**Background**

Hotels, clinics, banks and public offices want a reception robot that greets visitors at the door, answers questions, hands out queue tickets and walks guests to a counter. The product is a humanoid service robot on wheels, with a touch screen on its chest and two arms with fingered hands. About 100 will be built a year.

**Goals**

- Lead guests at 0.6 m/s or more.
- Turn and nod the head; raise an arm from hanging to pointing forward within 2 s.
- Reach at least 500 mm from shoulder to fingertip, and hold 0.2 kg in each hand.
- Show the screen to a standing adult, and print tickets on 80 mm paper.
- Run 6 hours on a charge, then return to a dock and charge unattended.
- Let staff change paper and battery while the robot stands.

**Constraints**

- Height 1.4 to 1.8 m. With its arms hanging, no more than 700 mm wide, for 800 mm doorways, and 600 mm long. Mass no more than 55 kg.
- Supply 24 V, to suit the chargers on site.
- The touch display is given: 16 inch, landscape, glass 354 x 217 mm, VESA 75 mount with M4 threads.
- Dry, smooth indoor floors, with 1:12 ramps and ramped sills 10 mm high.
- The emergency stop halts it within 0.3 m on a level floor. It holds itself on a 1:12 ramp without power, yet staff can free it and push it away.
- It must not run into people or furniture, nor over the edge of a stair.
- A 30 N push at screen height, from any side, must not tip it.
- No moving joint may trap a finger.

# The design

**A tall body on a short floor plan**

The hardest pair of demands is 1.6 m of height on a base under 600 mm long. I budget 50 kg, or 490 N, with battery, motors and chassis as low as they will go. At 45 kg, a push of 25 N could tip it on a ramp with its arms held out. So 5 kg of the budget is a steel plate, 184 x 290 x 12 mm, screwed under the chassis. I estimate the centre of mass 415 mm up and 24 mm behind the wheels' axis.

The wheels have to share the floor with castors. Three omni-wheels could move sideways, but a guide doesn't need that, and their rollers are poor on sills. I choose two driven wheels in the middle, 390 mm apart, so that the robot turns on the spot. One castor stands 160 mm ahead and two stand 220 mm behind, as far out as the cover lets them swivel.

Rigidly mounted wheels would fail at the first sill. With the castors trailing 14 mm, a 10 mm rise under the front one lifts the chassis at the wheels by 10 x 234/380 = 6.2 mm, and drive and brakes are gone. So each wheel rides on a slide with 10 mm of droop and 8 mm of upward travel. Two coil springs of 2.2 mm wire give about 1.9 N/mm each. Compressed 12 mm, they add 46 N to the wheel unit's own 33 N, so each tyre presses with 79 N. Stiff polyurethane springs bear from ride height upward and keep the tall body from swaying.

**Driving, and stopping without power**

A 1:12 ramp pulls with 490/12 = 41 N, or 1.4 N m at each 140 mm wheel. A geared motor with a belt would do it, but a hub motor rated at 4 N m fits inside the wheel. At 575 degrees a second it gives 0.7 m/s.

Each motor has a 2 N m spring-applied brake. Together they give 2 x 2/0.07 = 57 N, which holds the ramp 1.4 times over. From 0.7 m/s they stop 50 kg in 0.21 m, or 0.28 m with a tenth of a second of delay. A key switch on the left flank lifts both brakes from the battery while it cuts the drives. A pack that has shut down can't do that, so a backup battery of 4 Wh beside the power board takes over.

**The spine and the screen**

A welded mast carries everything above the base: a folded 3 mm steel channel, 130 x 35 mm, on a 5 mm foot with two gussets. A bolted profile frame would need brackets at every level; folded sheet takes the holes for boards, printer and shells directly. A 50 N push at screen height bends its foot with 50 N m. Its section modulus is about 2,000 mm3, so even without the gussets that is 25 MPa.

The display hangs on a 60 x 40 x 2 mm tube with a VESA 75 plate. It leans back 24 degrees from a centre 1,199 mm up, which sets it square to eyes 1.6 m high at 0.9 m.

**An arm that must pass the screen**

The screen's housing reaches 183 mm from the middle. With a level shoulder axis, an arm raised forward has its inner side at 168 mm and strikes it. I let the pitch axis droop 16 degrees outward, so the arm swings out as it rises and passes, with about 10 mm to spare where the elbow rounds the screen's lower corner. Pitch and roll cross in the centre of a 104 mm ball, which a socket can surround closely.

I allow 0.8 kg for the upper arm, 0.35 for the forearm, 0.15 for the hand and 0.2 for the load. Held out level, these need about 3.6 N m at the shoulder. The elbow and the arm's twist need 1.1 N m at worst; their servos are rated at 2.

Hanging the arm straight on a servo's horn would be simplest, but then the horn's bearing carries the arm and the leads have no way through. Instead a hollow 7075 shaft runs in two 20 x 32 x 7 bearings, and a servo beside it drives through 32 and 40 teeth. That gives 7 N m at 60 degrees a second and leaves a 10 mm bore for cables. The neck uses the same cartridge with a smaller servo. Roll needs the same 3.6 N m, and its servo is rated at 6.

Shoulder pitch, arm twist, wrist and neck could be wrung round by hand until their leads or tendons tear, so each has a hardened 4 mm pin as a stop.

Motors in the fingers would make the hand heavy at the worst lever. Five micro servos sit in the forearm and pull steel tendons through the wrist. At 0.15 N m on a 10 mm pulley a tendon pulls 30 N. After the return spring's share, that leaves about 4 N at the thumb's tip, before friction in the sheaths.

**Skins for a hundred robots**

Steel moulds for shells this large don't suit 100 a year, and printing them would leave many joints to fill. Base cover, skirt, hips, waist and chest are vacuum-formed ABS, 3 mm thick in the base and 2.5 mm above it. Forming needs open halves, so the body parts at the sides, with draft at the seams. The outside lies on the tool, because the trims bond to it. Printed bridges are bonded inside and screwed to the welded frame, and tongued rails keep the seams flush.

Head, arm covers and hands are small and full of posts and pockets, so they are powder-printed PA12. Brackets are laser cut and bent, shafts and hubs turned, wheel carriers milled.

**Seeing the floor and the furniture**

A lidar on the head would miss low things. Mine looks out through a 40 mm gap between base and skirt. Seven ultrasonic pairs cover the base's front and flanks, the docking sensor's rangers cover its tail, eight drop sensors look down at its edge, and a depth sensor at the knee watches the floor ahead. Where that one has seen no floor, and astern, speed is held to 0.2 m/s, from which the robot stops in about 38 mm. None of these would surely see a table top, so a second depth sensor looks ahead from the chest, under the screen. The robot backs only where that one has found the way clear.

**Wiring, building and opening it again**

The servos' power rises on the right of the mast's back, most signals on the left. Leads enter arms and head through the hollow shafts, and hang in loops where roll and twist take up length. The hand's lead crosses the elbow on its axis.

Castors, steel plate, wheels and boards go on the chassis first, then posts, deck and base cover. The welded frame follows with its electronics, then arms and head from the bench, then the front shells, screen, battery and back.

The waist panel is held by magnets and pulls off for paper. Six screws free the back of the skirt and hips. Two more free the battery's strap, and the pack lifts out of its well.

**Against the brief**

- Size: met. 1,600 mm high, 605 mm wide over the bumper, about 540 mm long to the dock contacts.
- Mass: 50 kg by estimate against 55; to be weighed.
- Speed: met on the level, 0.7 m/s; missed down a ramp, where it is held to 0.3 m/s. Guiding at 0.6 m/s there takes stronger brakes and more load on the tyres, or the buyer's leave, which I have yet to ask. Arm raise: 1.5 s at full speed; to be timed.
- Head: met, 65 degrees each way and 20 degrees up and down.
- Reach: met, about 555 mm. The joints carry 0.2 kg; the grip is to be tested.
- Display mount, screen angle and 80 mm tickets: met; the ticket slot is 86 mm wide.
- Supply: met, 24 V.
- Run time: the 20 Ah pack holds 480 Wh. I keep at least 12 Wh back, which holds both brakes open for an hour, so at an estimated 61 W it runs more than 7 hours; to be tested. Docking is to be tested too.
- Paper and battery changed standing: met.
- Ramps and sills: met on droop, of which a ramp's foot takes 7.5 of the 10 mm, and on torque, 1.4 of 4 N m; grip to be tested. At a ramp's foot the tyres press with about 100 N together and must pull up to 41 N. Where the wheels themselves cross a sill or a ramp's top, the stiff upper springs hardly give, so a castor lifts and the robot rocks; to be tested.
- Emergency stop on the level: 0.28 m by calculation; to be tested. Descending a 1:12 ramp it takes over 0.8 m; held to 0.3 m/s there, as it must be, it needs under 0.3 m. Holding on the ramp: met on brake torque; grip to be tested. Freeing by hand: met while either battery has charge; about 15 N then rolls it on the level. Once the pack has shut down, the backup's 4 Wh lift both brakes, which take 12 W, for twenty minutes; with both empty, the charger must be plugged in first. That is no help away from a socket, so the brakes still need a hand lever, which isn't drawn yet.
- Obstacles and stairs: to be tested. Lidar and ultrasound look out below the knee and the first depth sensor looks down from it, so a table top is left to the second. That one sits 1,009 mm up and sees 30 degrees up and down. A top 750 mm high stays in its view until it is 259/tan 30 = 449 mm away, or 308 mm ahead of the bumper, and the robot stops in 280 mm. Lower tops leave its view sooner, and the robot has to remember them. I estimate that a drop sensor sees an edge at least 43 mm of travel before the first wheel.
- Push of 30 N: met by calculation on the level; on a ramp not yet shown. Straight back, the front castor lifts at (490 x 182 - 158 x 206)/1,199 = 47 N. Obliquely forward I estimate that it tips at about 50 N. A 1:12 slope takes 490 x 35/1,199 = 14 N of that, which leaves 50 - 14 = 36 N, or 33 N straight back. At the screen's upper edge, 1,324 mm up, those 33 N shrink to 30. Both arms held out with their loads would take another 2 x 3.6/1.2 = 6 N and leave too little, so the controller keeps them down on slopes. All this hangs on my estimate of the centre of mass and is to be tested; if that lies any higher, the steel plate must grow. It bears a hand, not a person who leans on it.
- Finger traps: missed. The armpit slot admits a finger past 62 degrees of roll, so the servo ends roll at 60; an arm that is lifted by hand without power can still pass that, until the roll joint gets a hard stop. The gap under the chin closes from 16 to 3 mm, the elbow passes the screen's corner at about 10 mm, and the robot's own knuckles close as they curl. There the controller watches servo load and stops. A soft bellows must close the gap under the chin and a thin stretch glove the knuckles; whether their weak return springs still open the fingers in it is to be tested. The shoulders must move out, with new chest shells, until the elbow clears the screen by the 25 mm of ISO 13854. The elbow is a closed ball with a foam lip.

The arms have no brakes and sink slowly without power. The covers overlap but don't seal.

**Still unsolved**

Bellows, gloves, wider shoulders, the stop for roll and the brakes' hand lever are not in the model that follows, and all of them hold up its release.

design.py (build123d, millimetres) builds the pieces and their assembly, and ends with product, the parts list, where each made piece names the folder of its shop programs. Its other words: bodies: what moves as one, the first standing still; joins: how the copies of a body hold; joints: a tree, each at 0 in the pose drawn; stops: copies that meet at the end of a range; couples: gears, screws, belts and cables; rolls: how it runs on the floor; springs: their two ends; cables: drawn only; order: each copy with the way it comes from, and how far; show: about six seconds of the product at work; along: threaded on before the wire is fixed; yearly: how many are made in a year; spec: the ratings, loads, sizes and flows of such a product; drives: what moves each axis; tools: tool points with their payload. Part 1 of 5:

FILE: design.py
"""Humanoid reception robot with a chest screen: 22 upper-body axes on a two-wheel differential base."""

import math
from collections import defaultdict, namedtuple
from contextlib import contextmanager
from functools import cache

from build123d import *


ADD, CUT, KEEP = Mode.ADD, Mode.SUBTRACT, Mode.INTERSECT
SIDES = (1, -1)  # the robot's left (+x) and right
LEFT, RIGHT = SIDES
FRONT, BACK = -1, 1
OUTER, INNER = SIDES

# ---------------------------------------------------------------- outer form
# A row is one level section: height, half width, front, back, fullness (2 is an ellipse), share of the lobed plan, centre in x.
LOBED_PLAN = [(0, -197), (40, -199), (80, -206), (114, -211), (150, -200), (198, -181), (247, -150), (277, -103), (291, -51), (296, 0),
              (288, 52), (261, 101), (224, 146), (190, 187), (159, 226), (125, 260), (88, 286), (46, 301), (0, 305)]
BASE_ROWS = ((14, 301, -205, 310, 2, 1), (72, 298, -202, 306, 2, 1), (140, 293, -198, 299, 2, 1), (213, 279, -193, 283, 2, 1), (235, 272, -191, 275, 2, 1))
DRESS_ROWS = ((195, 275, -193, 279, 2, 1), (213, 272, -191, 275, 2, 1), (253, 260, -184, 261, 2, 1), (304, 233, -167, 231, 2, 0.95), (380, 192, -139, 184, 2, 0.85),
              (456, 152, -114, 137, 2, 0.7), (532, 119, -91, 98, 2, 0.4), (573, 108, -83, 84, 2.1, 0.2), (620, 102, -79, 78, 2.1, 0.05), (680, 104, -80, 80, 2.1),
              (722, 111, -83, 85, 2.1), (772, 121, -87, 92, 2.1), (823, 132, -91, 99), (873, 139, -93, 104), (923, 142, -93, 105), (961, 140, -89, 101),
              (990, 133, -83, 93), (1020, 121, -78, 83), (1035, 114, -75, 77))
CHEST_ROWS = ((968, 114, -74, 77), (1015, 114, -74, 77), (1045, 117, -78, 79), (1085, 123, -85, 82), (1135, 135, -95, 87, 2.2), (1175, 149, -100, 89, 2.3),
              (1200, 170, -100, 90, 2.3), (1222, 192, -98, 90, 2.3), (1249, 210, -92, 88, 2.3), (1275, 217, -80, 80, 2.3), (1293, 209, -65, 70, 2.3),
              (1303, 190, -55, 63, 2.3), (1315, 156, -39, 54, 2.3), (1324, 108, -22, 44, 2.2), (1329, 56, -11, 28), (1331, 22, -5, 10))
HEAD_ROWS = ((1350, 20, -36, 16), (1362, 44, -62, 36), (1380, 65, -77, 53, 2.1), (1401, 81, -86, 70, 2.15), (1428, 96, -93, 87, 2.2), (1460, 107, -98, 100, 2.2),
             (1495, 111, -100, 103, 2.2), (1530, 105, -96, 97, 2.15), (1560, 87, -78, 80, 2.1), (1585, 55, -49, 52), (1597, 26, -22, 23), (1600, 5, -4, 4))
NOSE_ROWS = ((1408, 8, -6, 4), (1414, 14, -13, 4, 1.8), (1423, 18, -22, 4, 1.5), (1434, 18, -21, 4, 1.5), (1450, 15, -18, 4, 1.6), (1470, 10, -16, 4))  # about NOSE_Y
# The upper arm's rows stand about the shoulder's centre, the forearm's about the elbow's, the hand's about the wrist's.
UPPER_ARM_ROWS = ((-206, 36, -36, 36, 2, 0, 2), (-180, 39, -39, 39, 2, 0, 3), (-130, 41, -43, 43, 2, 0, 6), (-80, 43, -46, 46, 2, 0, 8), (-40, 43, -47, 47, 2, 0, 9),
                  (-12, 42, -47, 47, 2, 0, 9), (12, 37, -42, 42, 2, 0, 9))
FOREARM_PROFILE = ((24, -166), (27, -150), (32, -110), (36, -65), (37, -30))  # (radius, z); it runs on into the elbow's ball
PALM_ROWS = ((-92, 8, -27, 29, 4, 0, -8), (-72, 12, -28, 30, 3.4, 0, -6), (-48, 15, -27, 28, 2.8, 0, -3), (-28, 17, -22, 23, 2.3, 0, -1), (-10, 18, -19, 19))
THUMB_ROWS = ((-5, 7, -7, 7, 3), (10, 8, -8, 9, 2.6), (30, 10, -10, 12, 2.2), (54, 8, -7, 8))  # the thumb's root, about its knuckle
FORMED = (BASE_ROWS, DRESS_ROWS, CHEST_ROWS)
# Their outside, which carries the trims, lies on the tool. The walls are means: a crest comes up to 1 thinner, which the bridges' adhesive fills.
SEAM_DRAFT, SEAM_GAP, BOND, TRIM_BOND, INSIDE_BOND = 3, 0.6, 0.1, 0.15, 0.18
BASE_WALL, BODY_WALL, COVER_WALL = 3, 2.5, 2
TRIM_RADIUS = 11  # corners of a routed edge

# ---------------------------------------------------------------- base
BASE_BOTTOM, BUMPER_TOP, BASE_TOP, HEM_Z, BASE_EDGE = 38, 72, 213, 253, 8
BUMPER_T, PANEL_T = 2.5, 3
DRESS_GAP = 4  # the dress hangs from the mast so far clear of the base: 1 for each formed shell, 1.4 for a lean of 0.3 degrees
SONAR_Z, SONAR_D, SONAR_PITCH = 119, 27, 34
SONAR_AIMS = [(0, -197), *((side * x, y) for x, y in ((199, -172), (290, -36), (280, 58)) for side in SIDES)]
LIDAR_Y, LIDAR_D, LIDAR_PCD = -102, 100, 80
GAP_WALL_Y, GAP_WALL_SWEEP, GAP_WALL_LENGTH = -19, 3.5, 258
DOCK_Y, DOCK_Z, DOCK_SIZE, CONTACT_Z, CONTACT_SIZE, CONTACT_T, CONTACT_PITCH = 313, 128, (108, 94), (122, 142), (90, 10), 3, 60
SWITCH_AT, SWITCH_SINK, JACK_AT, DOCK_WALL = (-22, 97), 5, (22, 97), 3
DOCK_SENSOR_Z, DOCK_SENSOR_SIZE = 161, (64, 14, 12)
RELEASE_AT, RELEASE_D = (33, 265), 19  # the key switch on the left flank that lifts the wheel brakes, (y, z)

# ---------------------------------------------------------------- chassis
CHASSIS_Z, CHASSIS_T, POST_LENGTH, DECK_T, BRACKET_T = 65, 5, 128, 4, 2
FLOOR_Z = CHASSIS_Z + CHASSIS_T
DECK_Z = FLOOR_Z + POST_LENGTH
DECK_TOP = DECK_Z + DECK_T
CHASSIS_PLAN = [(160, -192), (225, -125), (268, -50), (268, 50), (156, 216), (100, 272)]
DECK_PLAN = [(135, -160), (200, -90), (200, 80), (150, 190), (100, 242)]
BALLAST_SIZE, BALLAST_Y, BALLAST_PITCH = (184, 290, 12), 28, (160, 260)  # 5 kg under the centre of mass, against a push on a ramp
WHEEL_D, WHEEL_WIDTH, TRACK, AXLE_D, AXLE_FLATS = 140, 44, 390, 14, 12
BRAKE_D, BRAKE_WIDTH = 70, 16
AXLE_Z = WHEEL_D / 2
CARRIER_X, CARRIER_SIZE, ROD_PITCH, CLAMP_SIZE, CLAMP_SCREWS, AXLE_SEAT = 154, (32, 108, 28), 76, (32, 62, 24.5), (16, 30), 44
CARRIER_Z = AXLE_Z + AXLE_FLATS / 2
CLAMP_Z = CARRIER_Z - 0.5 - CLAMP_SIZE[2]
DROOP, BUMP, BUFFER_T = 10, 8, 4  # a ramped 10 mm sill under the front castor takes 6.2 of the droop, the foot of a 1:12 ramp 7.5
ROD_D, BUSH_D, BUSH_LENGTH = 12, 21, 57  # linear ball bushing LM12LUU
BUSH_Z = FLOOR_Z + BUFFER_T + DROOP
SPRING_Z = CARRIER_Z + CARRIER_SIZE[2]
# With its own weight each tyre presses with 79 N on a level floor, and with 39 N at full droop: grip for brakes and ramps, and two thirds of the weight stay on the castors.
WHEEL_SPRING = {"wire": 2.2, "outer": 27, "active_coils": 8, "free_length": 106, "fitted_length": DECK_Z - SPRING_Z}
POSTS = [(side * x, y) for x, y in ((135, -138), (165, 95), (121, 162)) for side in SIDES]
# The castors stand as far out as the cover lets them swivel: x, y and the turn of the plate.
CASTORS, CASTOR_D, CASTOR_TRAIL, CASTOR_HOLES = [(0, -160, 0), *((side * 108, 220, 45) for side in SIDES)], 50, 14, 46
# The drop sensors lean out from the chassis's edge, and see the floor under the bumper's rim: x, y and the bearing from astern.
DROP_SENSORS = [(side * x, y, side * bearing) for x, y, bearing in ((108, -186, 180), (268, 0, 90), (156, 185, 53), (71, 262, 28)) for side in SIDES]
DROP_PITCH, DROP_TILT, DROP_REACH, DROP_BRACKET, DROP_SCREWS = 37, 20, 11, (46, 16, 18), [(-10, -9), (10, -9)]  # the bracket's width, foot and tab
BATTERY_SIZE, BATTERY_Y, BATTERY_SOCKET, TRAY_SCREWS = (181, 77, 167), 186, (-5, -26), [(side * 100, -18) for side in SIDES]
TRAY_LENGTH, TRAY_HEIGHT, TRAY_EAR = 120, 22, 18
BATTERY_Z = FLOOR_Z + BRACKET_T
BATTERY_TOP = BATTERY_Z + BATTERY_SIZE[2]
STRAP_SCREWS = [(side * 108, 0) for side in SIDES]
STRAP_SIZE, BATTERY_PAD, PAD_SQUEEZE = (236, 30), (160, 26, 5), 1.5
COVER_SCREWS, COVER_RESTS = [(125, 60), (-125, 60), (140, 145), (-140, 145)], [(100, -135), (-100, -135)]

# ---------------------------------------------------------------- trunk frame
FRAME_T, FOOT_T = 3, 5
FOOT_SIZE, FOOT_Y = (172, 136), 62
FOOT_BOLTS = [(side * 77, y) for y in (4, 62, 120) for side in SIDES]
LOOM_HOLES, LOOM_HOLE_D = [(53, 62), (-53, 62), (0, 92)], 30
MAST_Z = DECK_TOP + FOOT_T
MAST_WIDTH, MAST_DEPTH, MAST_TOP = 130, 35, 1188
MAST_FACE, WEB_BACK = MAST_DEPTH - FRAME_T, MAST_DEPTH + FRAME_T
MAST_WINDOWS, MAST_WINDOW_D, EARTH_AT = (392, 655, 1022), 34, (0, 250)
CHASSIS_EARTH = (98, 60)
SADDLES, SADDLE_HOLE = [(side * 50.5, z) for side, z in ((RIGHT, 452), (RIGHT, 585), (RIGHT, 880), (RIGHT, 980), (LEFT, 980))], 4.8
GUSSET_X, GUSSET_SIZE, GUSSET_RELIEF_D = 30, (88, 165), 22
WEB_OUTLINE = [(65, 1112), (113, 1134), (118, 1195), (143, 1292), (138, 1303)]
BRIDGES = {"Skirt": (DRESS_ROWS, 430, 60, 50), "Hip": (DRESS_ROWS, 700, 54, 40), "Waist": (DRESS_ROWS, 902, 76, 44),
           "Midriff": (CHEST_ROWS, 1056, 58, 30), "Chest": (CHEST_ROWS, 1228, 70, 24)}  # skin, height, half width and height of the pad
BRIDGE_T, BRIDGE_POST_X = 3.5, {FRONT: 20, BACK: 40}
RAILS = {"Skirt": (260, 636), "Hip": (672, 990), "Chest": (1000, 1150)}  # lowest and highest point of the rails behind the side seams
RAIL_SECTION, TONGUE, TONGUE_PLAY, HEM_MAGNET = (10, 18), (3, 1.6, 8), 0.2, (238, 268)  # the tongue's root, tip and length

# ---------------------------------------------------------------- body shells: edges as seen from the front, (x, z)
KNEE_UPPER = {FRONT: [(22, 586), (60, 634), (84, 656), (130, 668)], BACK: [(130, 660.5)]}
KNEE_LOWER = {FRONT: [(16, 559), (62, 623), (86, 646), (130, 658)], BACK: [(130, 650.5)]}
KNEE_RADIUS, KNEE_LAP, KNEE_RIB, KNEE_SENSOR_Z, TRIM_T = 26, 3, 7, 573, 2.6
WAIST_LOWER, WAIST_UPPER = [(58, 894), (170, 944)], [(49, 992), (90, 1018), (170, 1018)]
SLOT_Z, SLOT_SIZE = 954, (86, 6)
MAGNET_AT, MAGNET_D, MAGNET_T = (38, 912), 10, 3
CHEST_BOTTOM = 984
CHEST_SENSOR_Z, CHEST_SENSOR_LIFT = 1009, 0.8  # its rim stands off the skin, which flares above it
CHEST_TRIM = {FRONT: [(49, 1034), (135, 1086), (135, 1114), (45, 1044)], BACK: [(135, 1078), (135, 1105)]}
NECK_NOTCH = {FRONT: [(20, 1307), (44, 1318), (47, 1360)], BACK: [(46, 1319), (47, 1360)]}
COLLAR_PLAN = [(20, -66), (53, -34), (62, 20), (50, 56)]
SHOULDER_CAP = (135, 1272)  # its inner and lower edge
STOP_Z, SPEAKER_X, SPEAKER_Z = 1266, 88, 1186
STOP_D, NOTCH_D = 22, 3.2  # panel hole to IEC 60947-5-1, whose notch keeps a switch from turning

# ---------------------------------------------------------------- screen
SCREEN_Y, SCREEN_Z, SCREEN_LEAN = -165, 1199, 24
GLASS_SIZE, SCREEN_DEPTH, SCREEN_DRAFT, SCREEN_CORNER = (354, 217), 20, 8, 8
SCREEN_OUTLINE = [(183, -115), (183, 115), (97, 115), (78, 137)]
TAB_Y, TAB_SLOT_X, TAB_EYE_X = 124, -36, 28
VESA = 75  # VESA MIS-D 75, M4
ARM_TUBE, ARM_CAP_T, ARM_SCREWS, SCREEN_CABLE_D = (60, 40, 2), 6, (40, 20), 20

# ---------------------------------------------------------------- head
NECK_Z, NECK_D, NECK_SEAM, NECK_TOP, NOD = 1380, 82, 1333, 1390, 20
NOSE_Y = -81
CROWN_Z, CROWN_SLOPE = 1570, 22  # the crown's seam over the neck, and its rise toward the back
HOOD_Y, HOOD_OUTLINE, CAMERA_Z, CAMERA_D = -95, [(48, 1526), (22, 1552), (9, 1566)], 1552, 16
MICROPHONES, MIC_Z = (46, 40), 1587
EYE_X, EYE_Z, EYE_DEPTH, PUPIL_SIZE, PUPIL_T = 46, 1465, 14, (29, 46), 2
EYE_OUTLINE = [(-29, -4), (-24, 21), (-7, 34), (13, 26), (29, 0), (26, -22), (3, -32), (-19, -26)]
MOUTH_Z, MOUTH_HALF = 1399, 20
EAR_X, EAR_Z, EAR_LEAN, EAR_D, EAR_RING, EAR_RING_Z = 94, 1479, 9, 120, (88, 64), 11.5
HEAD_POSTS = [(30, 1416), (-30, 1416), (45, 1514), (-45, 1514)]
LIGHT_D, LIGHT_PITCH, EYE_LIGHT_Z, EAR_LIGHT_Z = 44, 32, -36, -8

# ---------------------------------------------------------------- arms
SHOULDER_X, SHOULDER_Z, SHOULDER_DROOP, BALL_R, SOCKET = 203, 1243, 16, 52, 24
UPPER_ARM, ELBOW_INSET, CARRY_ANGLE, FOREARM = 240, 4.5, 8, 159
ROLL, ROLL_END, CURL = 80, 60, 80  # the covers are cut for a roll of 80, but past 62 the armpit's slot admits a finger
CUFF_TOP, CUFF_BOTTOM, CUFF_SLOPE = -176, -196, 7
ELBOW_RING_D, ELBOW_RING_BOTTOM, RING_SEAM_Z, FOREARM_SEAM = 52, -210, -204, (-16, -36)
# The elbow is a ball in three slices: the cap in the middle
ELBOW_R, ELBOW_PLAY, CAP_HALF, CAP_WALL, FOREARM_RIM = 34.5, 0.8, 19.8, 1.8, -11
CROOK_D, PAD_WIDTH, PAD_TOP, PAD_BOTTOM, PAD_FLOOR = ELBOW_RING_D + 3, 58, -13, -46, -18
KNUCKLE_X, KNUCKLE_Z, KNUCKLE_LEAN, FINGER_PITCH, INDEX_Y = -8, -86, 8, 13.5, -19
FINGER_SECTION, PHALANX, KNUCKLE_R, PIN_D = (13, 12.6, 4.5), 30, 5, 2
FINGERTIPS = {"Fingertip": 36, "Long fingertip": 42, "Short fingertip": 27}
FINGERS = {"index": "Fingertip", "middle": "Long fingertip", "ring": "Fingertip", "little": "Short fingertip"}
THUMB_AT, THUMB_TURN, THUMB_ROOT_AIM = (-12, -35.5, -62), -10, (10, 23, 50)
HAND_BACK = [(8.5, -29), (-1, -81)]  # the seam of the lid on the back of the hand, (x, z)

# ---------------------------------------------------------------- inside the arms
FOOT_GAP, BRACKET_EDGES = 1, (-14.5, 12)
TWIST_Z, TWIST_BLOCK_T, TWIST_HUB_LENGTH, CUFF_SCREW_X, RING_WEB = -152, 19, 42.5, 27, 1.8  # the long hub leaves the leads 24 in which to swing under the block
BLOCK_SCREWS, WRIST_SCREWS = [(-14, 15), (-14, -15)], (30, 13)
ARM_POSTS, ARM_WINDOWS, FOREARM_POSTS = (-62, -108), (-85, -131), (-44, -94)
ARM_TIE, FOREARM_TIE_Z, TIE_BASE, TIE_LOOPS = (25, -58), -39, 2, {"Arm tie": 9, "Forearm tie": 3}
ROLL_LOOP_Z, HAND_LOOP_Z, ELBOW_LOOP_Z = -99, -30, -94  # where the leads' service loops turn
WRIST_Z, WRIST_PLATE_T, WRIST_SOCKET, WRIST_SCREW_Z = -130, 13, 17, -10
RACK_Z, RACK_HALF, RACK_PITCH, LUG_PITCH, PULLEY_R, PULLEY_AT = -71, 13, 12, 29, 5, (6, 8.5)
TENDON_GUIDES = [(-10, -17.5), (0, -20), (10, -17.5), (-14.5, 15), (14.5, 15)]
PALM_GUIDE_R, TENDON_AT, TENDON_PULL, CRIMP_Z = 14.5, (-4.6, 2.1), 7.8, 16  # one knuckle takes up TENDON_PULL as it curls
TENDON_WAY, SHEATH_D, SHEATH_SEAT, SHEATH_STOP, SHEATH_BOW = 1.4, 2, 8, 9, 22
THUMB_SEAT_X = -3
LID_SCREW, LID_SEAT, LID_BEVEL, KNUCKLE_ROD = (1.25, -77), -5, 18, 52
# A knuckle's spring is music wire, EN 10270-1 DH. Curling winds it tighter, so it is coiled short of its turns by the preload, and holds the finger straight.
COIL_WIRE, COIL_R, COIL_TURNS, COIL_PITCH, COIL_LEG, COIL_Y, COIL_PRELOAD = 0.5, 3.5, 5, 0.55, 10, 0.25, 55

# ---------------------------------------------------------------- bus servos: output along +z from the front face, case toward -y
Servo = namedtuple("Servo", "name width length height nose horn_d horn_pcd thread face_holes side_holes idler")
LARGE = Servo("Large servo", 34, 65, 44, 14, 22, 14, 3, ((12, -24), (-12, -24), (12, -39), (-12, -39)), (), True)
STANDARD = Servo("Standard servo", 28.5, 46.5, 34, 11.5, 21, 14, 3, ((10, -18), (-10, -18), (10, -30), (-10, -30)), ((-16, -10), (-16, -24), (-26, -10), (-26, -24)), True)
SMALL = Servo("Wrist servo", 20, 34, 26, 9.5, 16, 8, 2, ((7.5, -14.5), (-7.5, -14.5), (7.5, -19.5), (-7.5, -19.5)), (), False)
HORN, HORN_T, HORN_BORE, SMALL_HORN_BORE, SERVO_THREAD = 4, 6, 8, 4, 6  # the horn's stand-off, thickness and H7 centre bore; depth of the case's threads

# ---------------------------------------------------------------- geared cartridge of shoulders and neck: z runs from the joint's centre to the frame
YOKE_REACH, YOKE_WIDTH, FLANGE_D, FLANGE_PCD, COLLAR_D, SLEEVE_WEB = 32, 30, 30, 22, 34, 3
HOUSING_Z, BEAM_Z, WHEEL_Z, TEETH_Z, PLATE_Z = 56, 77, 80, 91, 103
HOUSING_PCD, PILOT_D, CABLE_BORE, SET_SCREW_Z = 46, 36, 10, 86
KEY_W, KEY_LENGTH, KEY_Z, KEY_FLOOR, KEYWAY_TOP, GEAR_HUB_D = 6, 14, 88.5, 6.5, 12.8, 36  # parallel key DIN 6885 A 6 x 6 on a shaft of 20
PINION_WIDTH, PINION_WEB, PINION_SEAT, SPIGOT, AXLE_THREAD = 11, 2.5, 6.4, 2, 9
MODULE, WHEEL_TEETH, PINION_TEETH, BACKLASH = 1, 40, 32, 0.08
GEAR_CENTRES = MODULE * (WHEEL_TEETH + PINION_TEETH) / 2
SHOULDER_SPACERS, NECK_SPACERS = [(24, 21), (-24, 21), (24, 58), (-24, 58)], [(26, 17), (-26, 17), (26, -17), (-26, -17)]
BEAM_FRONT, BEAM_LEG, NECK_RING_SCREW_X = -30, 68, 33
BEAM_TOP = NECK_Z - BEAM_Z

# ---------------------------------------------------------------- hard stops, which keep a joint that is turned by hand from wringing its leads or tendons
PITCH_RANGE, YAW_RANGE, WRIST_RANGE, OVERTRAVEL = (-30, 120), (-65, 65), (-80, 80), 5
DOWEL_D, DOWEL_LENGTH, DOWEL_HOLE = 4, 24, 3.98  # hardened dowel pin ISO 8734, pressed into a reamed hole
WHEEL_PIN_R, WHEEL_BOSS, PLATE_BORE = 14, 5, 20
SHOULDER_KEY, NECK_KEY = {LEFT: 180, RIGHT: 0}, 90  # the key's angle at rest; the pin stands opposite
TWIST_PIN_REACH, TWIST_PIN_Z, CUFF_POST_FOOT = 28, 21, 6  # from the hub's axis and from its lower end; the solid length of the posts that it meets
WRIST_PIN_R, PALM_RIB = 20, (42, 36, 4)  # the rib's outside, inside and height

# ---------------------------------------------------------------- turned pieces: (diameter, length) from z = 0 up, outside and inside
LEAD_IN, PRESS, SLIP, RING_FIT = 0.5, 0.015, 0.02, 0.006  # bearing seats are N7 outside, or H7 with retaining compound, and k5 inside
TWIST_SEAT = BRACKET_T + TWIST_BLOCK_T - HORN  # from the horn to the hub's shoulder under its bearings
POST_THREADS = {"Deck post": (6, 5, 16), "Guide rod": (6, 5, 16), "Servo spacer": (4, 3.3, 8.5)}  # thread, core and depth at each end
TURNED = {
    "Deck post": ([(16, POST_LENGTH)], []),
    "Guide rod": ([(ROD_D, POST_LENGTH)], []),
    "Cover spacer": ([(16, BASE_TOP - BASE_WALL - DECK_TOP)], [(4.5, BASE_TOP - BASE_WALL - DECK_TOP)]),
    "Bearing housing": ([(38, 17), (54, 4), (PILOT_D - 0.2, FRAME_T)], [(32 - PRESS, 7), (29, 10), (32 - PRESS, 7)]),
    "Joint shaft": ([(FLANGE_D, SLEEVE_WEB), (COLLAR_D, 10 - SLEEVE_WEB), (23, 12), (20 + RING_FIT, 24), (19.96, 17)], [(CABLE_BORE, 63)]),
    "Gear wheel": ([(23, 1), (GEAR_HUB_D, 10), (MODULE * (WHEEL_TEETH + 2), 6), (GEAR_HUB_D, WHEEL_BOSS)], [(20, 17 + WHEEL_BOSS)]),
    "Pinion": ([(MODULE * (PINION_TEETH + 2), PINION_WIDTH), (HORN_BORE - 0.01, SPIGOT)],  # an F7 seat: it slides off its bearing, and puts no thrust on the servo
               [(22.03, PINION_SEAT), (20.4, PINION_WIDTH - PINION_SEAT - PINION_WEB), (4, PINION_WEB + SPIGOT)]),
    "Pinion axle": ([(18, 10), (12.5, 1), (10 + RING_FIT, 6)], [(5, 17)]),
    "Servo spacer": ([(8, PLATE_Z - WHEEL_Z)], []),
    "Twist hub": ([(20, RING_WEB), (23, TWIST_HUB_LENGTH - TWIST_SEAT - RING_WEB), (20 + RING_FIT, TWIST_SEAT), (HORN_BORE - 0.01, SPIGOT)], [(6, TWIST_HUB_LENGTH + SPIGOT)]),
    "Wrist plate": ([(48, WRIST_PLATE_T)], [(26 + SLIP, 10), (23, WRIST_PLATE_T - 10)]),
    "Wrist hub": ([(20, 31), (17 + RING_FIT, 11), (SMALL_HORN_BORE - 0.01, SPIGOT)], [(12.5, 39), (2, 3 + SPIGOT)]),
}

# ---------------------------------------------------------------- electronics: cases as (width, height, depth), boards as (width, height)
CASES = {"Wheel driver": (130, 90, 32), "Servo converter": (56, 62, 42), "Logic converter": (56, 62, 24), "Navigation computer": (76, 100, 28),
         "Android computer": (76, 130, 26), "Speaker": (36, 50, 16), "Release battery": (110, 34, 22)}
BOARDS = {"Power board": (170, 100), "Controller board": (76, 60), "Servo hub board": (92, 56)}
PLUGS = {"Power board": {"battery": (-46, 39), "wheels": (-26, -18), "servos": (-62, -18), "logic": (8, -16), "controller": (22, -16), "switch": (77, 32), "stop": (-68, -43),
                         "dock": (50, 42), "socket": (64, 42), "right brake": (-56, -43), "left brake": (-44, -43), "enable": (-32, -43), "link": (56, -43), "earth": (62, 8),
                         "release": (28, -43), "backup": (17, -43)},
         "Controller board": {"power": (-20, -23), "host": (0, -23), "bus": (20, -23), "sensors": (32, 5), "drop": (15, 23), "link": (-13, 23)},
         "Servo hub board": {"power": (22, -16), "bus": (-22, -20), "neck": (0, 21),
                             **{f"{hand} {lead}": (-side * x, y) for hand, side in (("left", LEFT), ("right", RIGHT))
                                for lead, x, y in (("pitch", 28, 21), ("roll", 14, 21), ("elbow", 35, -3), ("hand", 21, -3))}},
         "Light board": {"in": (0, -5), "out": (0, 5)}}
BOARD_T, BOARD_MARGIN, SPACER, FLANGE_T = 1.6, 4.5, 6, 2
PRINTER_SIZE, PRINTER_Z, PRINTER_SCREWS = (102, 62, 96), 958, (44, 40)

# ---------------------------------------------------------------- standard parts
CLEAR = {2: 2.4, 2.2: 2.6, 2.9: 3.3, 3: 3.4, 4: 4.5, 5: 5.5, 6: 6.6}
PILOT = {2.2: 1.7, 2.9: 2.3}
HEADS = {"ISO4762": {2: (3.8, 2), 3: (5.5, 3), 4: (7, 4), 5: (8.5, 5), 6: (10, 6)},
         "ISO7380": {3: (5.7, 1.65), 4: (7.6, 2.2), 5: (9.5, 2.75), 6: (10.5, 3.3)},
         "TAPPING": {2.2: (4.2, 1.8), 2.9: (5.5, 2.4)}}
BEARINGS = {6804: (20, 23.8, 32, 7), 6803: (17, 19.9, 26, 5), 6900: (10, 13.8, 22, 6)}  # bore, inner ring, outside, width
CLINCH_HOLE = 8.7


# ================================================================ features
def rod(d, start, end, mode=ADD):
    """A round boss, or with CUT a hole, from one point to another."""
    way = Vector(end) - Vector(start)
    add(Solid.make_cylinder(d / 2, way.length, Plane(start, z_dir=way)), mode=mode, clean=False)


def slab(xs, ys, zs, mode=ADD):
    """A block, or with CUT a pocket, between two values on each axis."""
    add(Solid.make_box(*(abs(b - a) for a, b in (xs, ys, zs)), Plane((min(xs), min(ys), min(zs)))), mode=mode, clean=False)


def across(axis, at=0):
    """The sketch plane square to an axis; its coordinates are (y, z), (x, z) or (x, y)."""
    return {"x": Plane.YZ.offset(at), "y": Plane.XZ.offset(-at), "z": Plane.XY.offset(at)}[axis]


def prism(sketch, axis, start, end, mode=ADD):
    """A sketch extruded along an axis between two values."""
    way = {"x": Vector(1, 0, 0), "y": Vector(0, 1, 0), "z": Vector(0, 0, 1)}[axis] * (end - start)
    add([Solid.extrude(across(axis, start) * face, way) for face in sketch.faces()], mode=mode, clean=False)


def discs(d, points=((0, 0),)):
    with BuildSketch() as sketch:
        with Locations(*points):
            Circle(d / 2)
    return sketch.sketch


def holes(d, points, axis, start, end):
    prism(discs(d, points), axis, start, end, CUT)


def pads(width, height, radius, points=((0, 0),)):
    with BuildSketch() as sketch:
        with Locations(*points):
            RectangleRounded(width, height, radius)
    return sketch.sketch


def outline(points, radius=0):
    with BuildSketch() as sketch:
        with BuildLine():
            Polyline(*points, close=True)
        make_face()
        if radius:
            fillet(sketch.vertices(), radius)
    return sketch.sketch


def oval(points):
    with BuildSketch() as sketch:
        with BuildLine():
            Spline(*points, periodic=True)
        make_face()
    return sketch.sketch


def turned(profile, at=Location(), mode=ADD):
    """A profile of (radius, z) revolved about the z axis of a place."""
    add(at * Solid.revolve(Plane.XZ * outline(profile).face(), 360, Axis.Z), mode=mode, clean=False)


def ball(radius, at=Location()):
    return at * Solid.make_sphere(radius)


def both(points):
    """Points and their mirror images about the middle."""
    return [(side * x, y) for x, y in points for side in SIDES]


def whole(half):
    """A symmetric outline from its right half."""
    return [*half, *((-x, y) for x, y in reversed(half) if x)]


def grid(width, height, x=0, y=0):
    return [(x + i * width / 2, y + j * height / 2) for i in SIDES for j in SIDES]


def polar(radius, angle):
    return radius * math.cos(math.radians(angle)), radius * math.sin(math.radians(angle))


def pitch_circle(d, count=4, start=45):
    return [polar(d / 2, start + 360 * k / count) for k in range(count)]


# ================================================================ skin
def evenly(rows, count):
    """Rows at even steps, on curves that pass through the given ones without overshoot."""
    rows = [(*row, *(2, 0, 0)[len(row) - 4:]) for row in rows]
    steps = [math.hypot(b[0] - a[0], max(abs(v - u) for u, v in zip(a[1:4], b[1:4]))) for a, b in zip(rows, rows[1:])]
    rates = [[(v - u) / h for u, v in zip(a, b)] for a, b, h in zip(rows, rows[1:], steps)]
    slopes = [rates[0], *([2 * p * q / (p + q) if p * q > 0 else 0 for p, q in zip(a, b)] for a, b in zip(rates, rates[1:])), rates[-1]]
    out = []
    for i in range(count):
        s, k = i * sum(steps) / (count - 1), 0
        while k < len(steps) - 1 and s > steps[k]:
            s, k = s - steps[k], k + 1
        t, h = s / steps[k], steps[k]
        out.append([(1 + 2 * t) * (1 - t) ** 2 * a + t * (1 - t) ** 2 * h * p + t * t * (3 - 2 * t) * b + t * t * (t - 1) * h * q
                    for a, b, p, q in zip(rows[k], rows[k + 1], slopes[k], slopes[k + 1])])
    return out


def level(side, count, draft, z, half, front, back, fullness, lobed, centre):
    """Points along the FRONT or BACK half of one section, from the left seam to the right one."""
    plan = [point for point in LOBED_PLAN if point[1] * side >= 0][::side]
    plan, deep, points = whole(plan), back if side == BACK else front, []
    for k in range(count):
        u, v = polar(1, 180 * k / (count - 1))
        reach = (abs(u) ** fullness + abs(v) ** fullness) ** (-1 / fullness)
        u, v = u * reach, v * reach
        if lobed:
            u, v = u + lobed * (plan[k][0] / plan[0][0] - u), v + lobed * (plan[k][1] / plan[count // 2][1] - v)
        points.append(Vector(centre + u * (half - math.tan(math.radians(draft)) * abs(deep * v) * (1 - abs(v))), deep * v, z))
    return points


@cache
def contours(rows, depth, side):
    """Half sections from the lowest to the highest, so far under the surface. The dress and the chest leave their seam with draft."""
    count = len(LOBED_PLAN) if rows in FORMED else 11
    even = evenly(rows, 2 * len(rows))
    upright = [(b[0] - a[0]) / math.dist(a[:2], b[:2]) for a, b in zip([even[0], *even], [*even[1:], even[-1]])]
    drafts = [SEAM_DRAFT * min(max(0.6 / share, 1), 8) * (rows in (DRESS_ROWS, CHEST_ROWS)) for share in upright]
    levels = [level(side, count, draft, *row) for draft, row in zip(drafts, even)]
    edges = []
    for i, (draft, points) in enumerate(zip(drafts, levels)):
        below, above, moved = levels[max(i - 1, 0)], levels[min(i + 1, len(levels) - 1)], []
        for k, point in enumerate(points):
            along = points[k + 1] - points[k - 1] if 0 < k < count - 1 else Vector(0, -side if k else side, 0)
            normal = along.cross(above[k] - below[k]).normalized() * side
            if i in (0, len(levels) - 1):  # the ends stay flat
                crown = i and above[0].Z - below[0].Z < 0.4 * (above[0] - below[0]).length
                normal = Vector(0, 0, 1) if crown else Vector(normal.X, normal.Y, 0) / (1 - normal.Z ** 2)
            moved.append(point - normal * depth)
        forward, inward = polar(1, draft)
        ways = [Vector(-inward, side * forward, 0) * abs(moved[1].Y), Vector(-inward, -side * forward, 0) * abs(moved[-2].Y)]
        edges.append(Edge.make_spline(moved, ways, parameters=list(range(count)), scale=False))
    return edges


@cache
def skin(rows, depth=0, side=0):
    """The smooth solid through the rows, or its FRONT or BACK half; with depth, the one that lies so far under its surface."""
    if side:
        return Solid.make_loft([Wire([edge, Edge.make_line(edge @ 1, edge @ 0)]) for edge in contours(rows, depth, side)])
    return Solid.make_loft([Wire(pair) for pair in zip(contours(rows, depth, FRONT), contours(rows, depth, BACK))])


@cache
def half_shell(rows, side, outer, inner):
    """The FRONT or BACK half of the wall between two depths under the surface."""
    pairs = list(zip(contours(rows, outer, side), contours(rows, inner, side)))
    flanks = Shell.make_loft([Wire([a, Edge.make_line(a @ 1, b @ 1), b, Edge.make_line(b @ 0, a @ 0)]) for a, b in pairs])
    return Solid(Shell([*flanks.faces(), *(Face.make_surface_from_curves(*pairs[end]) for end in (0, -1))]))


@cache
def on_skin(rows, start, way):
    """The place where a ray from inside meets the skin: z outward, x level."""
    hits = [hit for face in skin(rows).faces() for hit in face.find_intersection_points(Axis(start, way))]
    point, normal = max(hits, key=lambda hit: hit[0].dot(Vector(way)))
    normal = normal if normal.dot(Vector(way)) > 0 else -normal
    return Plane(point, x_dir=Vector(0, 0, 1).cross(normal), z_dir=normal).location


# ================================================================ places
X, Y, Z, ORIGIN = Vector(1, 0, 0), Vector(0, 1, 0), Vector(0, 0, 1), Location()


def frame(origin, z, y):
    return Plane(origin, x_dir=Vector(y).cross(Vector(z)), z_dir=z).location


def spot(place, *point):
    """Where a point of a place lies."""
    return (place * Pos(*point)).position


def heading(place, way):
    return spot(place, *way) - place.position


def case_holes(name):
    width, height, _ = CASES[name]
    return grid(width + 10, height - 12)


def board_holes(name):
    """One at each corner; the power board has two more, which take the push on its fuses."""
    width, height = (size - 2 * BOARD_MARGIN for size in BOARDS[name])
    return grid(width, height) + [(0, way * height / 2) for way in SIDES if name == "Power board"]


def unit_holes(units, plane):
    """The screw holes of cases and boards, in the two coordinates of the plate that carries them."""
    points = [spot(place, x, y) for name, place in units for x, y in (case_holes(name) if name in CASES else board_holes(name))]
    return [(p.X, p.Y if plane == "z" else p.Z) for p in points]


def sonar_places():
    return [on_skin(BASE_ROWS, (0, 0, SONAR_Z), (x, y, 0)) for x, y in SONAR_AIMS]


def drop_places():
    """Where the drop sensors' brackets leave the chassis: y outward."""
    return [Pos(x, y, FLOOR_Z) * Rot(0, 0, -bearing) for x, y, bearing in DROP_SENSORS]


def in_plan(places, points):
    """Points of several places, as seen from above."""
    return [tuple(spot(place, *point))[:2] for place in places for point in points]


def magnet_places():
    """Where the magnets of the waist's front meet those of its bridge."""
    return [on_skin(DRESS_ROWS, (x, 0, z), (0, -1, 0)) * Pos(0, 0, -BODY_WALL - INSIDE_BOND - MAGNET_T) for x, z in both([MAGNET_AT])]


def stop_place():
    return on_skin(CHEST_ROWS, (0, 0, STOP_Z), (0, 1, 0))


def release_place():
    return on_skin(DRESS_ROWS, (0, *RELEASE_AT), (1, 0, 0))


def knee_place():
    return on_skin(DRESS_ROWS, (0, 0, KNEE_SENSOR_Z), (0, -1, 0))


def chest_sensor_place():
    """It has the knee sensor's form, but no trim under its rim."""
    return on_skin(CHEST_ROWS, (0, 0, CHEST_SENSOR_Z), (0, -1, 0)) * Pos(0, 0, CHEST_SENSOR_LIFT - TRIM_T - 0.2)


def eye_place(side):
    return on_skin(HEAD_ROWS, (side * EYE_X, 0, EYE_Z), (0, -1, 0))


def ear_place(side):
    return Pos(side * EAR_X, 0, EAR_Z) * Rot(0, side * (90 + EAR_LEAN), 0)


def arm_place(side):
    """The right arm is the left one turned half round, so that both share their mechanism; only covers and palm are mirrored."""
    return Rot(0, 0, 90 - 90 * side) * Pos(SHOULDER_X, 0, SHOULDER_Z)


def knuckle_place(index, side=LEFT):
    return Pos(KNUCKLE_X, side * (INDEX_Y + index * FINGER_PITCH), KNUCKLE_Z) * Rot(0, KNUCKLE_LEAN, 0)


def thumb_place(side=LEFT):
    return Pos(THUMB_AT[0], side * THUMB_AT[1], THUMB_AT[2]) * Rot(0, 0, side * THUMB_TURN)


def thumb_seat(side):
    """Where the thumb's sheath ends: well under the skin of its root, which leans toward the palm."""
    return THUMB_SEAT_X, side * TENDON_AT[1], SHEATH_STOP


def on_back(x, y, z):
    return frame((x, y, z), Y, Z)


def bridge_seat(z, side):
    """The face of the frame that a shell's bridge stands on."""
    return (MAST_DEPTH if z > MAST_TOP else MAST_FACE) + FRAME_T * (side == BACK)


SHOULDER = Rot(0, SHOULDER_DROOP, 0) * frame((0, 0, 0), -X, -Z)  # the cartridge, in the arm's coordinates
NECK = frame((0, 0, NECK_Z), -Z, -Y)
ROLL_SERVO = frame((0, LARGE.height / 2, 0), Y, Z)
TWIST_SERVO = frame((0, 0, TWIST_Z), -Z, -X)
ELBOW = Pos(-ELBOW_INSET, 0, -UPPER_ARM) * Rot(0, CARRY_ANGLE, 0)
UPRIGHT_SERVO = frame((STANDARD.height / 2, 0, 0), X, -Z)  # elbow and head pitch: output on the axis, case upward
UPRIGHT_HOLES = [(z + STANDARD.height / 2, -y) for y, z in STANDARD.side_holes]
ELBOW_HOLES = [(p.X, p.Z) for p in (spot(ELBOW, x, 0, z) for x, z in UPRIGHT_HOLES)]
ELBOW_TOP, ELBOW_HALF = TWIST_Z - HORN - TWIST_HUB_LENGTH, STANDARD.width / 2 + BRACKET_T
BLOCK_Z = TWIST_Z - BRACKET_T - TWIST_BLOCK_T
TWIST_HOLES = [(-y, x) for x, y in STANDARD.face_holes]
WRIST_SERVO = frame((0, 0, WRIST_Z), -Z, -Y)
WRIST_HOLES = [(x, -y) for x, y in SMALL.face_holes]
WRIST_PLATE_Z = WRIST_Z - BRACKET_T - WRIST_PLATE_T
FOREARM_HALF = STANDARD.height / 2 + HORN
RACK_SCREWS = both([(7, RACK_Z)])
FINGER_SERVOS = [frame((k * RACK_PITCH, face * RACK_HALF, RACK_Z), Y * face, Z) for face, row in ((FRONT, (-1, 0, 1)), (BACK, (-1, 1))) for k in row]
PALM_GUIDES = [polar(PALM_GUIDE_R, angle) for angle in (235, 270, 305, 125, 55, 90)]
SHOULDER_SERVO = frame((0, GEAR_CENTRES, PLATE_Z + FRAME_T), -Z, -Y)
NECK_SERVO = frame((0, GEAR_CENTRES, PLATE_Z + FRAME_T), -Z, -X)
HEAD_PLATE_Y = STANDARD.width / 2
CROWN = Pos(0, 0, CROWN_Z) * Rot(CROWN_SLOPE, 0, 0)
SCREEN = Pos(0, SCREEN_Y, SCREEN_Z) * Rot(90 - SCREEN_LEAN, 0, 0)
SCREEN_ARM = spot(SCREEN, 0, 0, -SCREEN_DEPTH - FRAME_T)
RODS = grid(2 * CARRIER_X, ROD_PITCH)
DROP_SEAT = Rot(DROP_TILT, 0, 0) * Pos(0, DROP_REACH, 0)
CHASSIS_UNITS = [("Wheel driver", Pos(0, -55, FLOOR_Z)), ("Servo converter", Pos(-124, -92, FLOOR_Z)), ("Controller board", Pos(124, -92, FLOOR_Z)), ("Power board", Pos(0, 78, FLOOR_Z)),
                 ("Release battery", Pos(0, 9, FLOOR_Z))]
MAST_UNITS = [("Logic converter", frame((0, MAST_FACE, 320), -Y, Z)), ("Navigation computer", on_back(0, MAST_DEPTH, 515)), ("Android computer", on_back(0, MAST_DEPTH, 800)),
              ("Controller board", on_back(0, MAST_DEPTH, 965))]
WEB_UNITS = [("Servo hub board", on_back(0, WEB_BACK, 1142)), *(("Speaker", on_back(side * SPEAKER_X, WEB_BACK, SPEAKER_Z) * Rot(0, 0, 90)) for side in SIDES)]


# ================================================================ shared features
def bent(path, thickness):
    """The section of a sheet that lies to the left of a path of corners, bent at an inside radius of one thickness."""
    points = [Vector(*point) for point in path]
    normals = [Z.cross((b - a).normalized()) for a, b in zip(points, points[1:])]
    pairs = list(zip([normals[0], *normals], [*normals, normals[-1]]))
    twins = [point + (a + b) * (thickness / (1 + a.dot(b))) for point, (a, b) in zip(points, pairs)]
    with BuildSketch() as section:
        add(outline([*points, *reversed(twins)]))
        for point, twin, (a, b) in list(zip(points, twins, pairs))[1:-1]:
            inside, outside = (twin, point) if a.cross(b).Z > 0 else (point, twin)
            for corner, radius in ((inside, thickness), (outside, 2 * thickness)):
                fillet(section.vertices().sort_by_distance(corner)[0], radius)
    return section.sketch


def channel(half, web, tips, thickness):
    """A U section, given by its inside: half its width, the level of its web and that of its tips."""
    path = [(-half, tips), (-half, web), (half, web), (half, tips)]
    return bent(path if web > tips else path[::-1], thickness)


def flank(steps, inward):
    """One side of a turned piece as (radius, z), with a lead-in at each end of a shaft or seat."""
    points, z = [], 0
    for (before, _), (d, length), (after, _) in zip([steps[0], *steps], steps, [*steps[1:], steps[-1]]):
        r, seat = d / 2, math.isclose(d % 1, RING_FIT)
        points += [(r - LEAD_IN, z), (r, z + LEAD_IN)] if seat and before < r else [(r, z)]  # a bearing's seat behind a spigot has its own
        z += length
        points += [(r, z - LEAD_IN), (r - LEAD_IN, z)] if seat and after < r else [(r, z)]
    (first, _), (last, _) = points[0], points[-1]
    if inward > 0 or first > 8:
        points[:1] = [(first - inward * LEAD_IN, 0), (first, LEAD_IN)]
    if inward > 0 or last > 8:
        points[-1:] = [(last, z - LEAD_IN), (last - inward * LEAD_IN, z)]
    return points


def turned_blank(name):
    outside, inside = TURNED[name]
    outer = flank(outside, 1)
    turned([*outer, *reversed(flank(inside, -1) if inside else [(0, 0), (0, outer[-1][1])])])


def gear_outline(teeth):
    """Involute teeth, 20 degrees, the first one on +x."""
    pitch = MODULE * teeth / 2
    base, root, tip = pitch * math.cos(math.radians(20)), pitch - 1.25 * MODULE, pitch + MODULE + 0.2
    involute = lambda r: math.tan(math.acos(min(base / r, 1))) - math.acos(min(base / r, 1))
    half = lambda r: math.degrees((math.pi * MODULE / 2 - BACKLASH) / (2 * pitch) + involute(pitch) - involute(r))
    radii = (root, pitch, tip)
    with BuildSketch() as sketch:
        with BuildLine():
            for k in range(teeth):
                at = 360 * k / teeth
                for side in SIDES:
                    ThreePointArc(*(polar(r, at + side * half(r)) for r in radii))
                Line(polar(tip, at - half(tip)), polar(tip, at + half(tip)))
                Line(polar(root, at + half(root)), polar(root, at + 360 / teeth - half(root)))
        make_face()
    return sketch.sketch


def pin_sweep(start, limits, radius):
    """The sector that a stop pin sweeps from its angle at rest, through a joint's range and overtravel."""
    more = OVERTRAVEL + math.degrees(math.asin(DOWEL_D / 2 / radius))
    return fan(start + limits[0] - more, start + limits[1] + more)


def beyond(place, mode):
    """All that lies on the +z side of a place."""
    add(place * Solid.make_box(800, 800, 400, Plane((-400, -400, 0))), mode=mode, clean=False)


def cover_posts(form, side, points, seat):
    """Posts from a form within a cover's wall to their seat on the frame: pilot holes in the front cover, counterbores in the back one."""
    with BuildPart(mode=Mode.PRIVATE) as posts:
        prism(discs(8 if side == FRONT else 10, points), "y", seat, side * 120)
        add(form, mode=KEEP)
    add(posts.part)
    if side == FRONT:
        holes(PILOT[2.9], points, "y", seat, seat - 13)
    else:
        holes(CLEAR[2.9], points, "y", seat, 120)
        holes(6.5, points, "y", seat + COVER_WALL, 120)


def mirrored(piece, about=Plane.XZ):
    """The right twin of a left piece: those of the arms are mirrored about XZ, those of the trunk about YZ."""
    with BuildPart() as part:
        add(piece, clean=False)
        mirror(about=about, mode=Mode.REPLACE)
    return part.part


# ================================================================ chassis
def make_chassis():
    wheel_in, wheel_out, reach = (TRACK - WHEEL_WIDTH) / 2 - 5, (TRACK + WHEEL_WIDTH) / 2 + 5, WHEEL_D / 2 + 5
    well = [(CARRIER_X - 50, AXLE_SEAT / 2 + 2), (wheel_in, AXLE_SEAT / 2 + 2), (wheel_in, reach), (wheel_out, reach), (wheel_out + BRAKE_WIDTH, BRAKE_D / 2 + 5)]
    castors = [Pos(x, y) * Rot(0, 0, turn) for x, y, turn in CASTORS]
    with BuildPart() as part:
        prism(outline(whole(CHASSIS_PLAN), 40), "z", 0, CHASSIS_T)
        for side in SIDES:
            prism(outline([(side * x, way * y) for way in SIDES for x, y in well[::way]], 3), "z", 0, CHASSIS_T, CUT)
        holes(CLEAR[6], POSTS + RODS, "z", 0, CHASSIS_T)
        holes(6, grid(*BALLAST_PITCH, 0, BALLAST_Y), "z", 0, CHASSIS_T)
        holes(5, in_plan(castors, grid(CASTOR_HOLES, CASTOR_HOLES)) + in_plan([Pos(0, BATTERY_Y)], TRAY_SCREWS) + [CHASSIS_EARTH], "z", 0, CHASSIS_T)
        holes(3, unit_holes(CHASSIS_UNITS, "z") + in_plan(drop_places(), DROP_SCREWS), "z", 0, CHASSIS_T)
        for place in drop_places():
            extrude(Pos(0, 0, -FLOOR_Z) * place * pads(DROP_BRACKET[0] + 4, 40, 3, [(0, 20)]), CHASSIS_T, mode=CUT)
    return part.part

def make_ballast_plate():
    width, length, height = BALLAST_SIZE
    with BuildPart() as part:
        prism(pads(width, length, 10), "z", 0, height)
        holes(CLEAR[6], grid(*BALLAST_PITCH), "z", 0, height)
    return part.part


def make_deck():
    with BuildPart() as part:
        prism(outline(whole(DECK_PLAN), 30), "z", 0, DECK_T)
        holes(CLEAR[6], POSTS + RODS, "z", 0, DECK_T)
        holes(CLINCH_HOLE, FOOT_BOLTS, "z", 0, DECK_T)
        holes(LOOM_HOLE_D, LOOM_HOLES + [(0, LIDAR_Y)], "z", 0, DECK_T)
        holes(CLEAR[3], [(x, y + LIDAR_Y) for x, y in pitch_circle(LIDAR_PCD)], "z", 0, DECK_T)
        holes(4, COVER_SCREWS, "z", 0, DECK_T)
        holes(5, [(x, y + BATTERY_Y) for x, y in STRAP_SCREWS], "z", 0, DECK_T)
        prism(pads(BATTERY_SIZE[0] + 2, BATTERY_SIZE[1] + 2, 3, [(0, BATTERY_Y)]), "z", 0, DECK_T, CUT)  # the battery's well, through which fuses and plugs are reached
        prism(pads(70, 50, 12, both([(124, -88)])), "z", 0, DECK_T, CUT)
    return part.part


def make_post(name):
    (d, core, depth), length = POST_THREADS[name], sum(step for _, step in TURNED[name][0])
    with BuildPart() as part:
        turned_blank(name)
        for end, way in ((0, 1), (length, -1)):
            holes(d, [(0, 0)], "z", end, end + way * depth)
            holes(core, [(0, 0)], "z", end, end + way * (depth + 3))
    return part.part


def make_plain_turned(name):
    with BuildPart() as part:
        turned_blank(name)
    return part.part


def make_wheel_carrier():
    width, length, height = CARRIER_SIZE
    with BuildPart() as part:
        prism(pads(width, length, 8), "z", 0, height)
        for way in SIDES:
            slab((-width, width), (way * AXLE_SEAT / 2, way * length), (0, BUSH_Z - CARRIER_Z), CUT)
        holes(BUSH_D, [(0, side * ROD_PITCH / 2) for side in SIDES], "z", 0, height)
        chamfer(part.edges().filter_by(lambda edge: edge.is_closed).group_by(Axis.Z)[0], LEAD_IN)
        holes(5, grid(*CLAMP_SCREWS), "z", 0, height)
    return part.part


def make_axle_clamp():
    width, length, height = CLAMP_SIZE
    with BuildPart() as part:
        prism(pads(width, length, 3), "z", 0, height)
        slab((-width, width), (-AXLE_D / 2 - 0.1, AXLE_D / 2 + 0.1), (height + 0.5 - AXLE_FLATS, height), CUT)  # the axle stands 0.5 proud, so the screws squeeze its flats
        for way in SIDES:  # its ears meet the chassis at the end of the upward travel
            slab((-width, width), (way * AXLE_SEAT / 2, way * length), (CHASSIS_Z - BUMP - CLAMP_Z, height), CUT)
        holes(CLEAR[5], grid(*CLAMP_SCREWS), "z", 0, height)
    return part.part


def make_tube(outside, inside, length):
    with BuildPart() as part:
        prism(discs(outside), "z", 0, length)
        holes(inside, [(0, 0)], "z", 0, length)
    return part.part


def make_wheel_spring():
    return make_tube(WHEEL_SPRING["outer"], WHEEL_SPRING["outer"] - 2 * WHEEL_SPRING["wire"], WHEEL_SPRING["fitted_length"])


def make_drop_bracket():
    width, foot, tab = DROP_BRACKET
    with BuildPart() as part:
        prism(bent([(-foot, 0), (0, 0), polar(tab, DROP_TILT)], BRACKET_T), "x", -width / 2, width / 2)
        holes(CLEAR[3], DROP_SCREWS, "z", 0, BRACKET_T)
        for d, points in ((3, both([(DROP_PITCH / 2, 0)])), (8, [(0, 0)])):
            extrude(DROP_SEAT * discs(d, points), BRACKET_T, mode=CUT)
    return part.part


def make_battery_tray():
    x, y = TRAY_SCREWS[0]
    with BuildPart() as part:
        prism(channel(BATTERY_SIZE[1] / 2 + 0.5, BRACKET_T, TRAY_HEIGHT, BRACKET_T), "x", -TRAY_LENGTH / 2, TRAY_LENGTH / 2)
        prism(pads(2 * x + TRAY_EAR, TRAY_EAR, 5, [(0, y)]), "z", 0, BRACKET_T)
        holes(CLEAR[5], TRAY_SCREWS, "z", 0, BRACKET_T)
    return part.part.clean()


def make_battery_strap():
    half, foot, top = BATTERY_SIZE[0] / 2 + 0.5, STRAP_SIZE[0] / 2, BATTERY_TOP - DECK_TOP + BATTERY_PAD[2] - PAD_SQUEEZE
    with BuildPart() as part:
        prism(bent([(-foot, 0), (-half, 0), (-half, top), (half, top), (half, 0), (foot, 0)], BRACKET_T), "y", -STRAP_SIZE[1] / 2, STRAP_SIZE[1] / 2)
        holes(CLEAR[5], STRAP_SCREWS, "z", 0, BRACKET_T)
    return part.part


# ================================================================ base cover
def base_form(depth, bottom, top=BASE_TOP):
    with BuildPart() as part:
        add(skin(BASE_ROWS, depth))
        slab((-400, 400), (-400, 400), (bottom, top - depth), KEEP)
        fillet(part.faces().sort_by(Axis.Z)[-1].edges(), BASE_EDGE - depth)
    return part.part


def base_windows():
    with BuildSketch() as sketch:
        add(pads(FOOT_SIZE[0] + 6, FOOT_SIZE[1] + 6, TRIM_RADIUS, [(0, FOOT_Y)]))
        add(discs(LIDAR_D + 3, [(0, LIDAR_Y)]))
        add(pads(BATTERY_SIZE[0] + 14, BATTERY_SIZE[1] + 8, TRIM_RADIUS, [(0, BATTERY_Y)]))  # under the skirt's back
        add(pads(STRAP_SIZE[0] + 10, STRAP_SIZE[1] + 14, TRIM_RADIUS, [(0, BATTERY_Y)]))
    return sketch.sketch


def base_bores():
    """Holes in the base cover's wall: diameter, and place with z outward."""
    dock = [(SONAR_D, *SWITCH_AT), (12, *JACK_AT), (12, 0, DOCK_SENSOR_Z), *((12, x, z) for level in CONTACT_Z for x, z in both([(CONTACT_PITCH / 2, level)]))]
    return [*((SONAR_D, place * Pos(side * SONAR_PITCH / 2, 0, 2)) for place in sonar_places() for side in SIDES), *((d, on_back(x, DOCK_Y - 6, z)) for d, x, z in dock),
            *((CLEAR[4], Pos(x, y, BASE_TOP + 2)) for x, y in COVER_SCREWS)]


def bore_through(bores):
    add([place * Solid.make_cylinder(d / 2, 16, Plane((0, 0, -16))) for d, place in bores], mode=CUT, clean=False)


def make_base_cover():
    with BuildPart() as part:
        add(base_form(0, BASE_BOTTOM))
        add(base_form(BASE_WALL, BASE_BOTTOM - 8), mode=CUT)
        prism(base_windows(), "z", DECK_TOP, HEM_Z, CUT)
        bore_through(base_bores())
    return part.part


def make_bumper():
    with BuildPart() as part:
        add(skin(BASE_ROWS, -BUMPER_T - BOND))
        slab((-400, 400), (-400, 400), (BASE_BOTTOM, BUMPER_TOP), KEEP)
        add(skin(BASE_ROWS, -BOND), mode=CUT)
    return part.part


def make_gap_wall():
    with BuildPart() as part:
        prism(outline([(0, 0), (GAP_WALL_LENGTH + 10, 0), (GAP_WALL_LENGTH, HEM_Z - BASE_TOP - DRESS_GAP), (0, HEM_Z - BASE_TOP - DRESS_GAP)]), "y", -PANEL_T / 2, PANEL_T / 2)
    return part.part


def make_dock_block():
    screws = [p for z in CONTACT_Z for p in both([(CONTACT_PITCH / 2, z)])]
    with BuildPart() as part:
        prism(pads(*DOCK_SIZE, 10, [(0, DOCK_Z)]), "y", DOCK_Y - 36, DOCK_Y)
        fillet(part.faces().sort_by(Axis.Y)[-1].edges(), 3)
        add(skin(BASE_ROWS, -BOND, BACK), mode=CUT)
        holes(CLEAR[3], screws, "y", 0, DOCK_Y)
        holes(9, screws, "y", 0, DOCK_Y - DOCK_WALL)
        holes(8.2, [JACK_AT], "y", 0, DOCK_Y)
        holes(16, [JACK_AT], "y", 0, DOCK_Y - DOCK_WALL)
        prism(pads(19.2, 12.9, 0.1, [SWITCH_AT]), "y", 0, DOCK_Y, CUT)
        prism(pads(30, 22, 3, [SWITCH_AT]), "y", DOCK_Y - SWITCH_SINK, DOCK_Y, CUT)  # sunk, so that the dock can't press it
        prism(pads(26, 18, 2, [SWITCH_AT]), "y", 0, DOCK_Y - SWITCH_SINK - COVER_WALL, CUT)  # the switch's catches open behind a 2 mm wall
        width, height, depth = DOCK_SENSOR_SIZE
        prism(pads(width + 2 * BOND, height + 2 * BOND, 3, [(0, DOCK_SENSOR_Z)]), "y", DOCK_Y - depth, DOCK_Y, CUT)
        holes(10, [(0, DOCK_SENSOR_Z)], "y", 0, DOCK_Y)
    return part.part


def make_dock_contact():
    with BuildPart() as part:
        prism(pads(*CONTACT_SIZE, 4), "z", 0, CONTACT_T)
        holes(3, both([(CONTACT_PITCH / 2, 0)]), "z", 0, CONTACT_T)
    return part.part


# ================================================================ trunk frame
def make_mast_foot():
    with BuildPart() as part:
        prism(pads(*FOOT_SIZE, 8, [(0, FOOT_Y)]), "z", 0, FOOT_T)
        holes(CLEAR[6], FOOT_BOLTS, "z", 0, FOOT_T)
        holes(LOOM_HOLE_D, LOOM_HOLES, "z", 0, FOOT_T)
    return part.part


def bridge_holes(levels):
    holes(CLEAR[4], both([(BRIDGE_POST_X[FRONT], z) for z in levels]), "y", MAST_FACE, WEB_BACK)
    holes(3, both([(BRIDGE_POST_X[BACK], z) for z in levels]), "y", MAST_FACE, WEB_BACK)
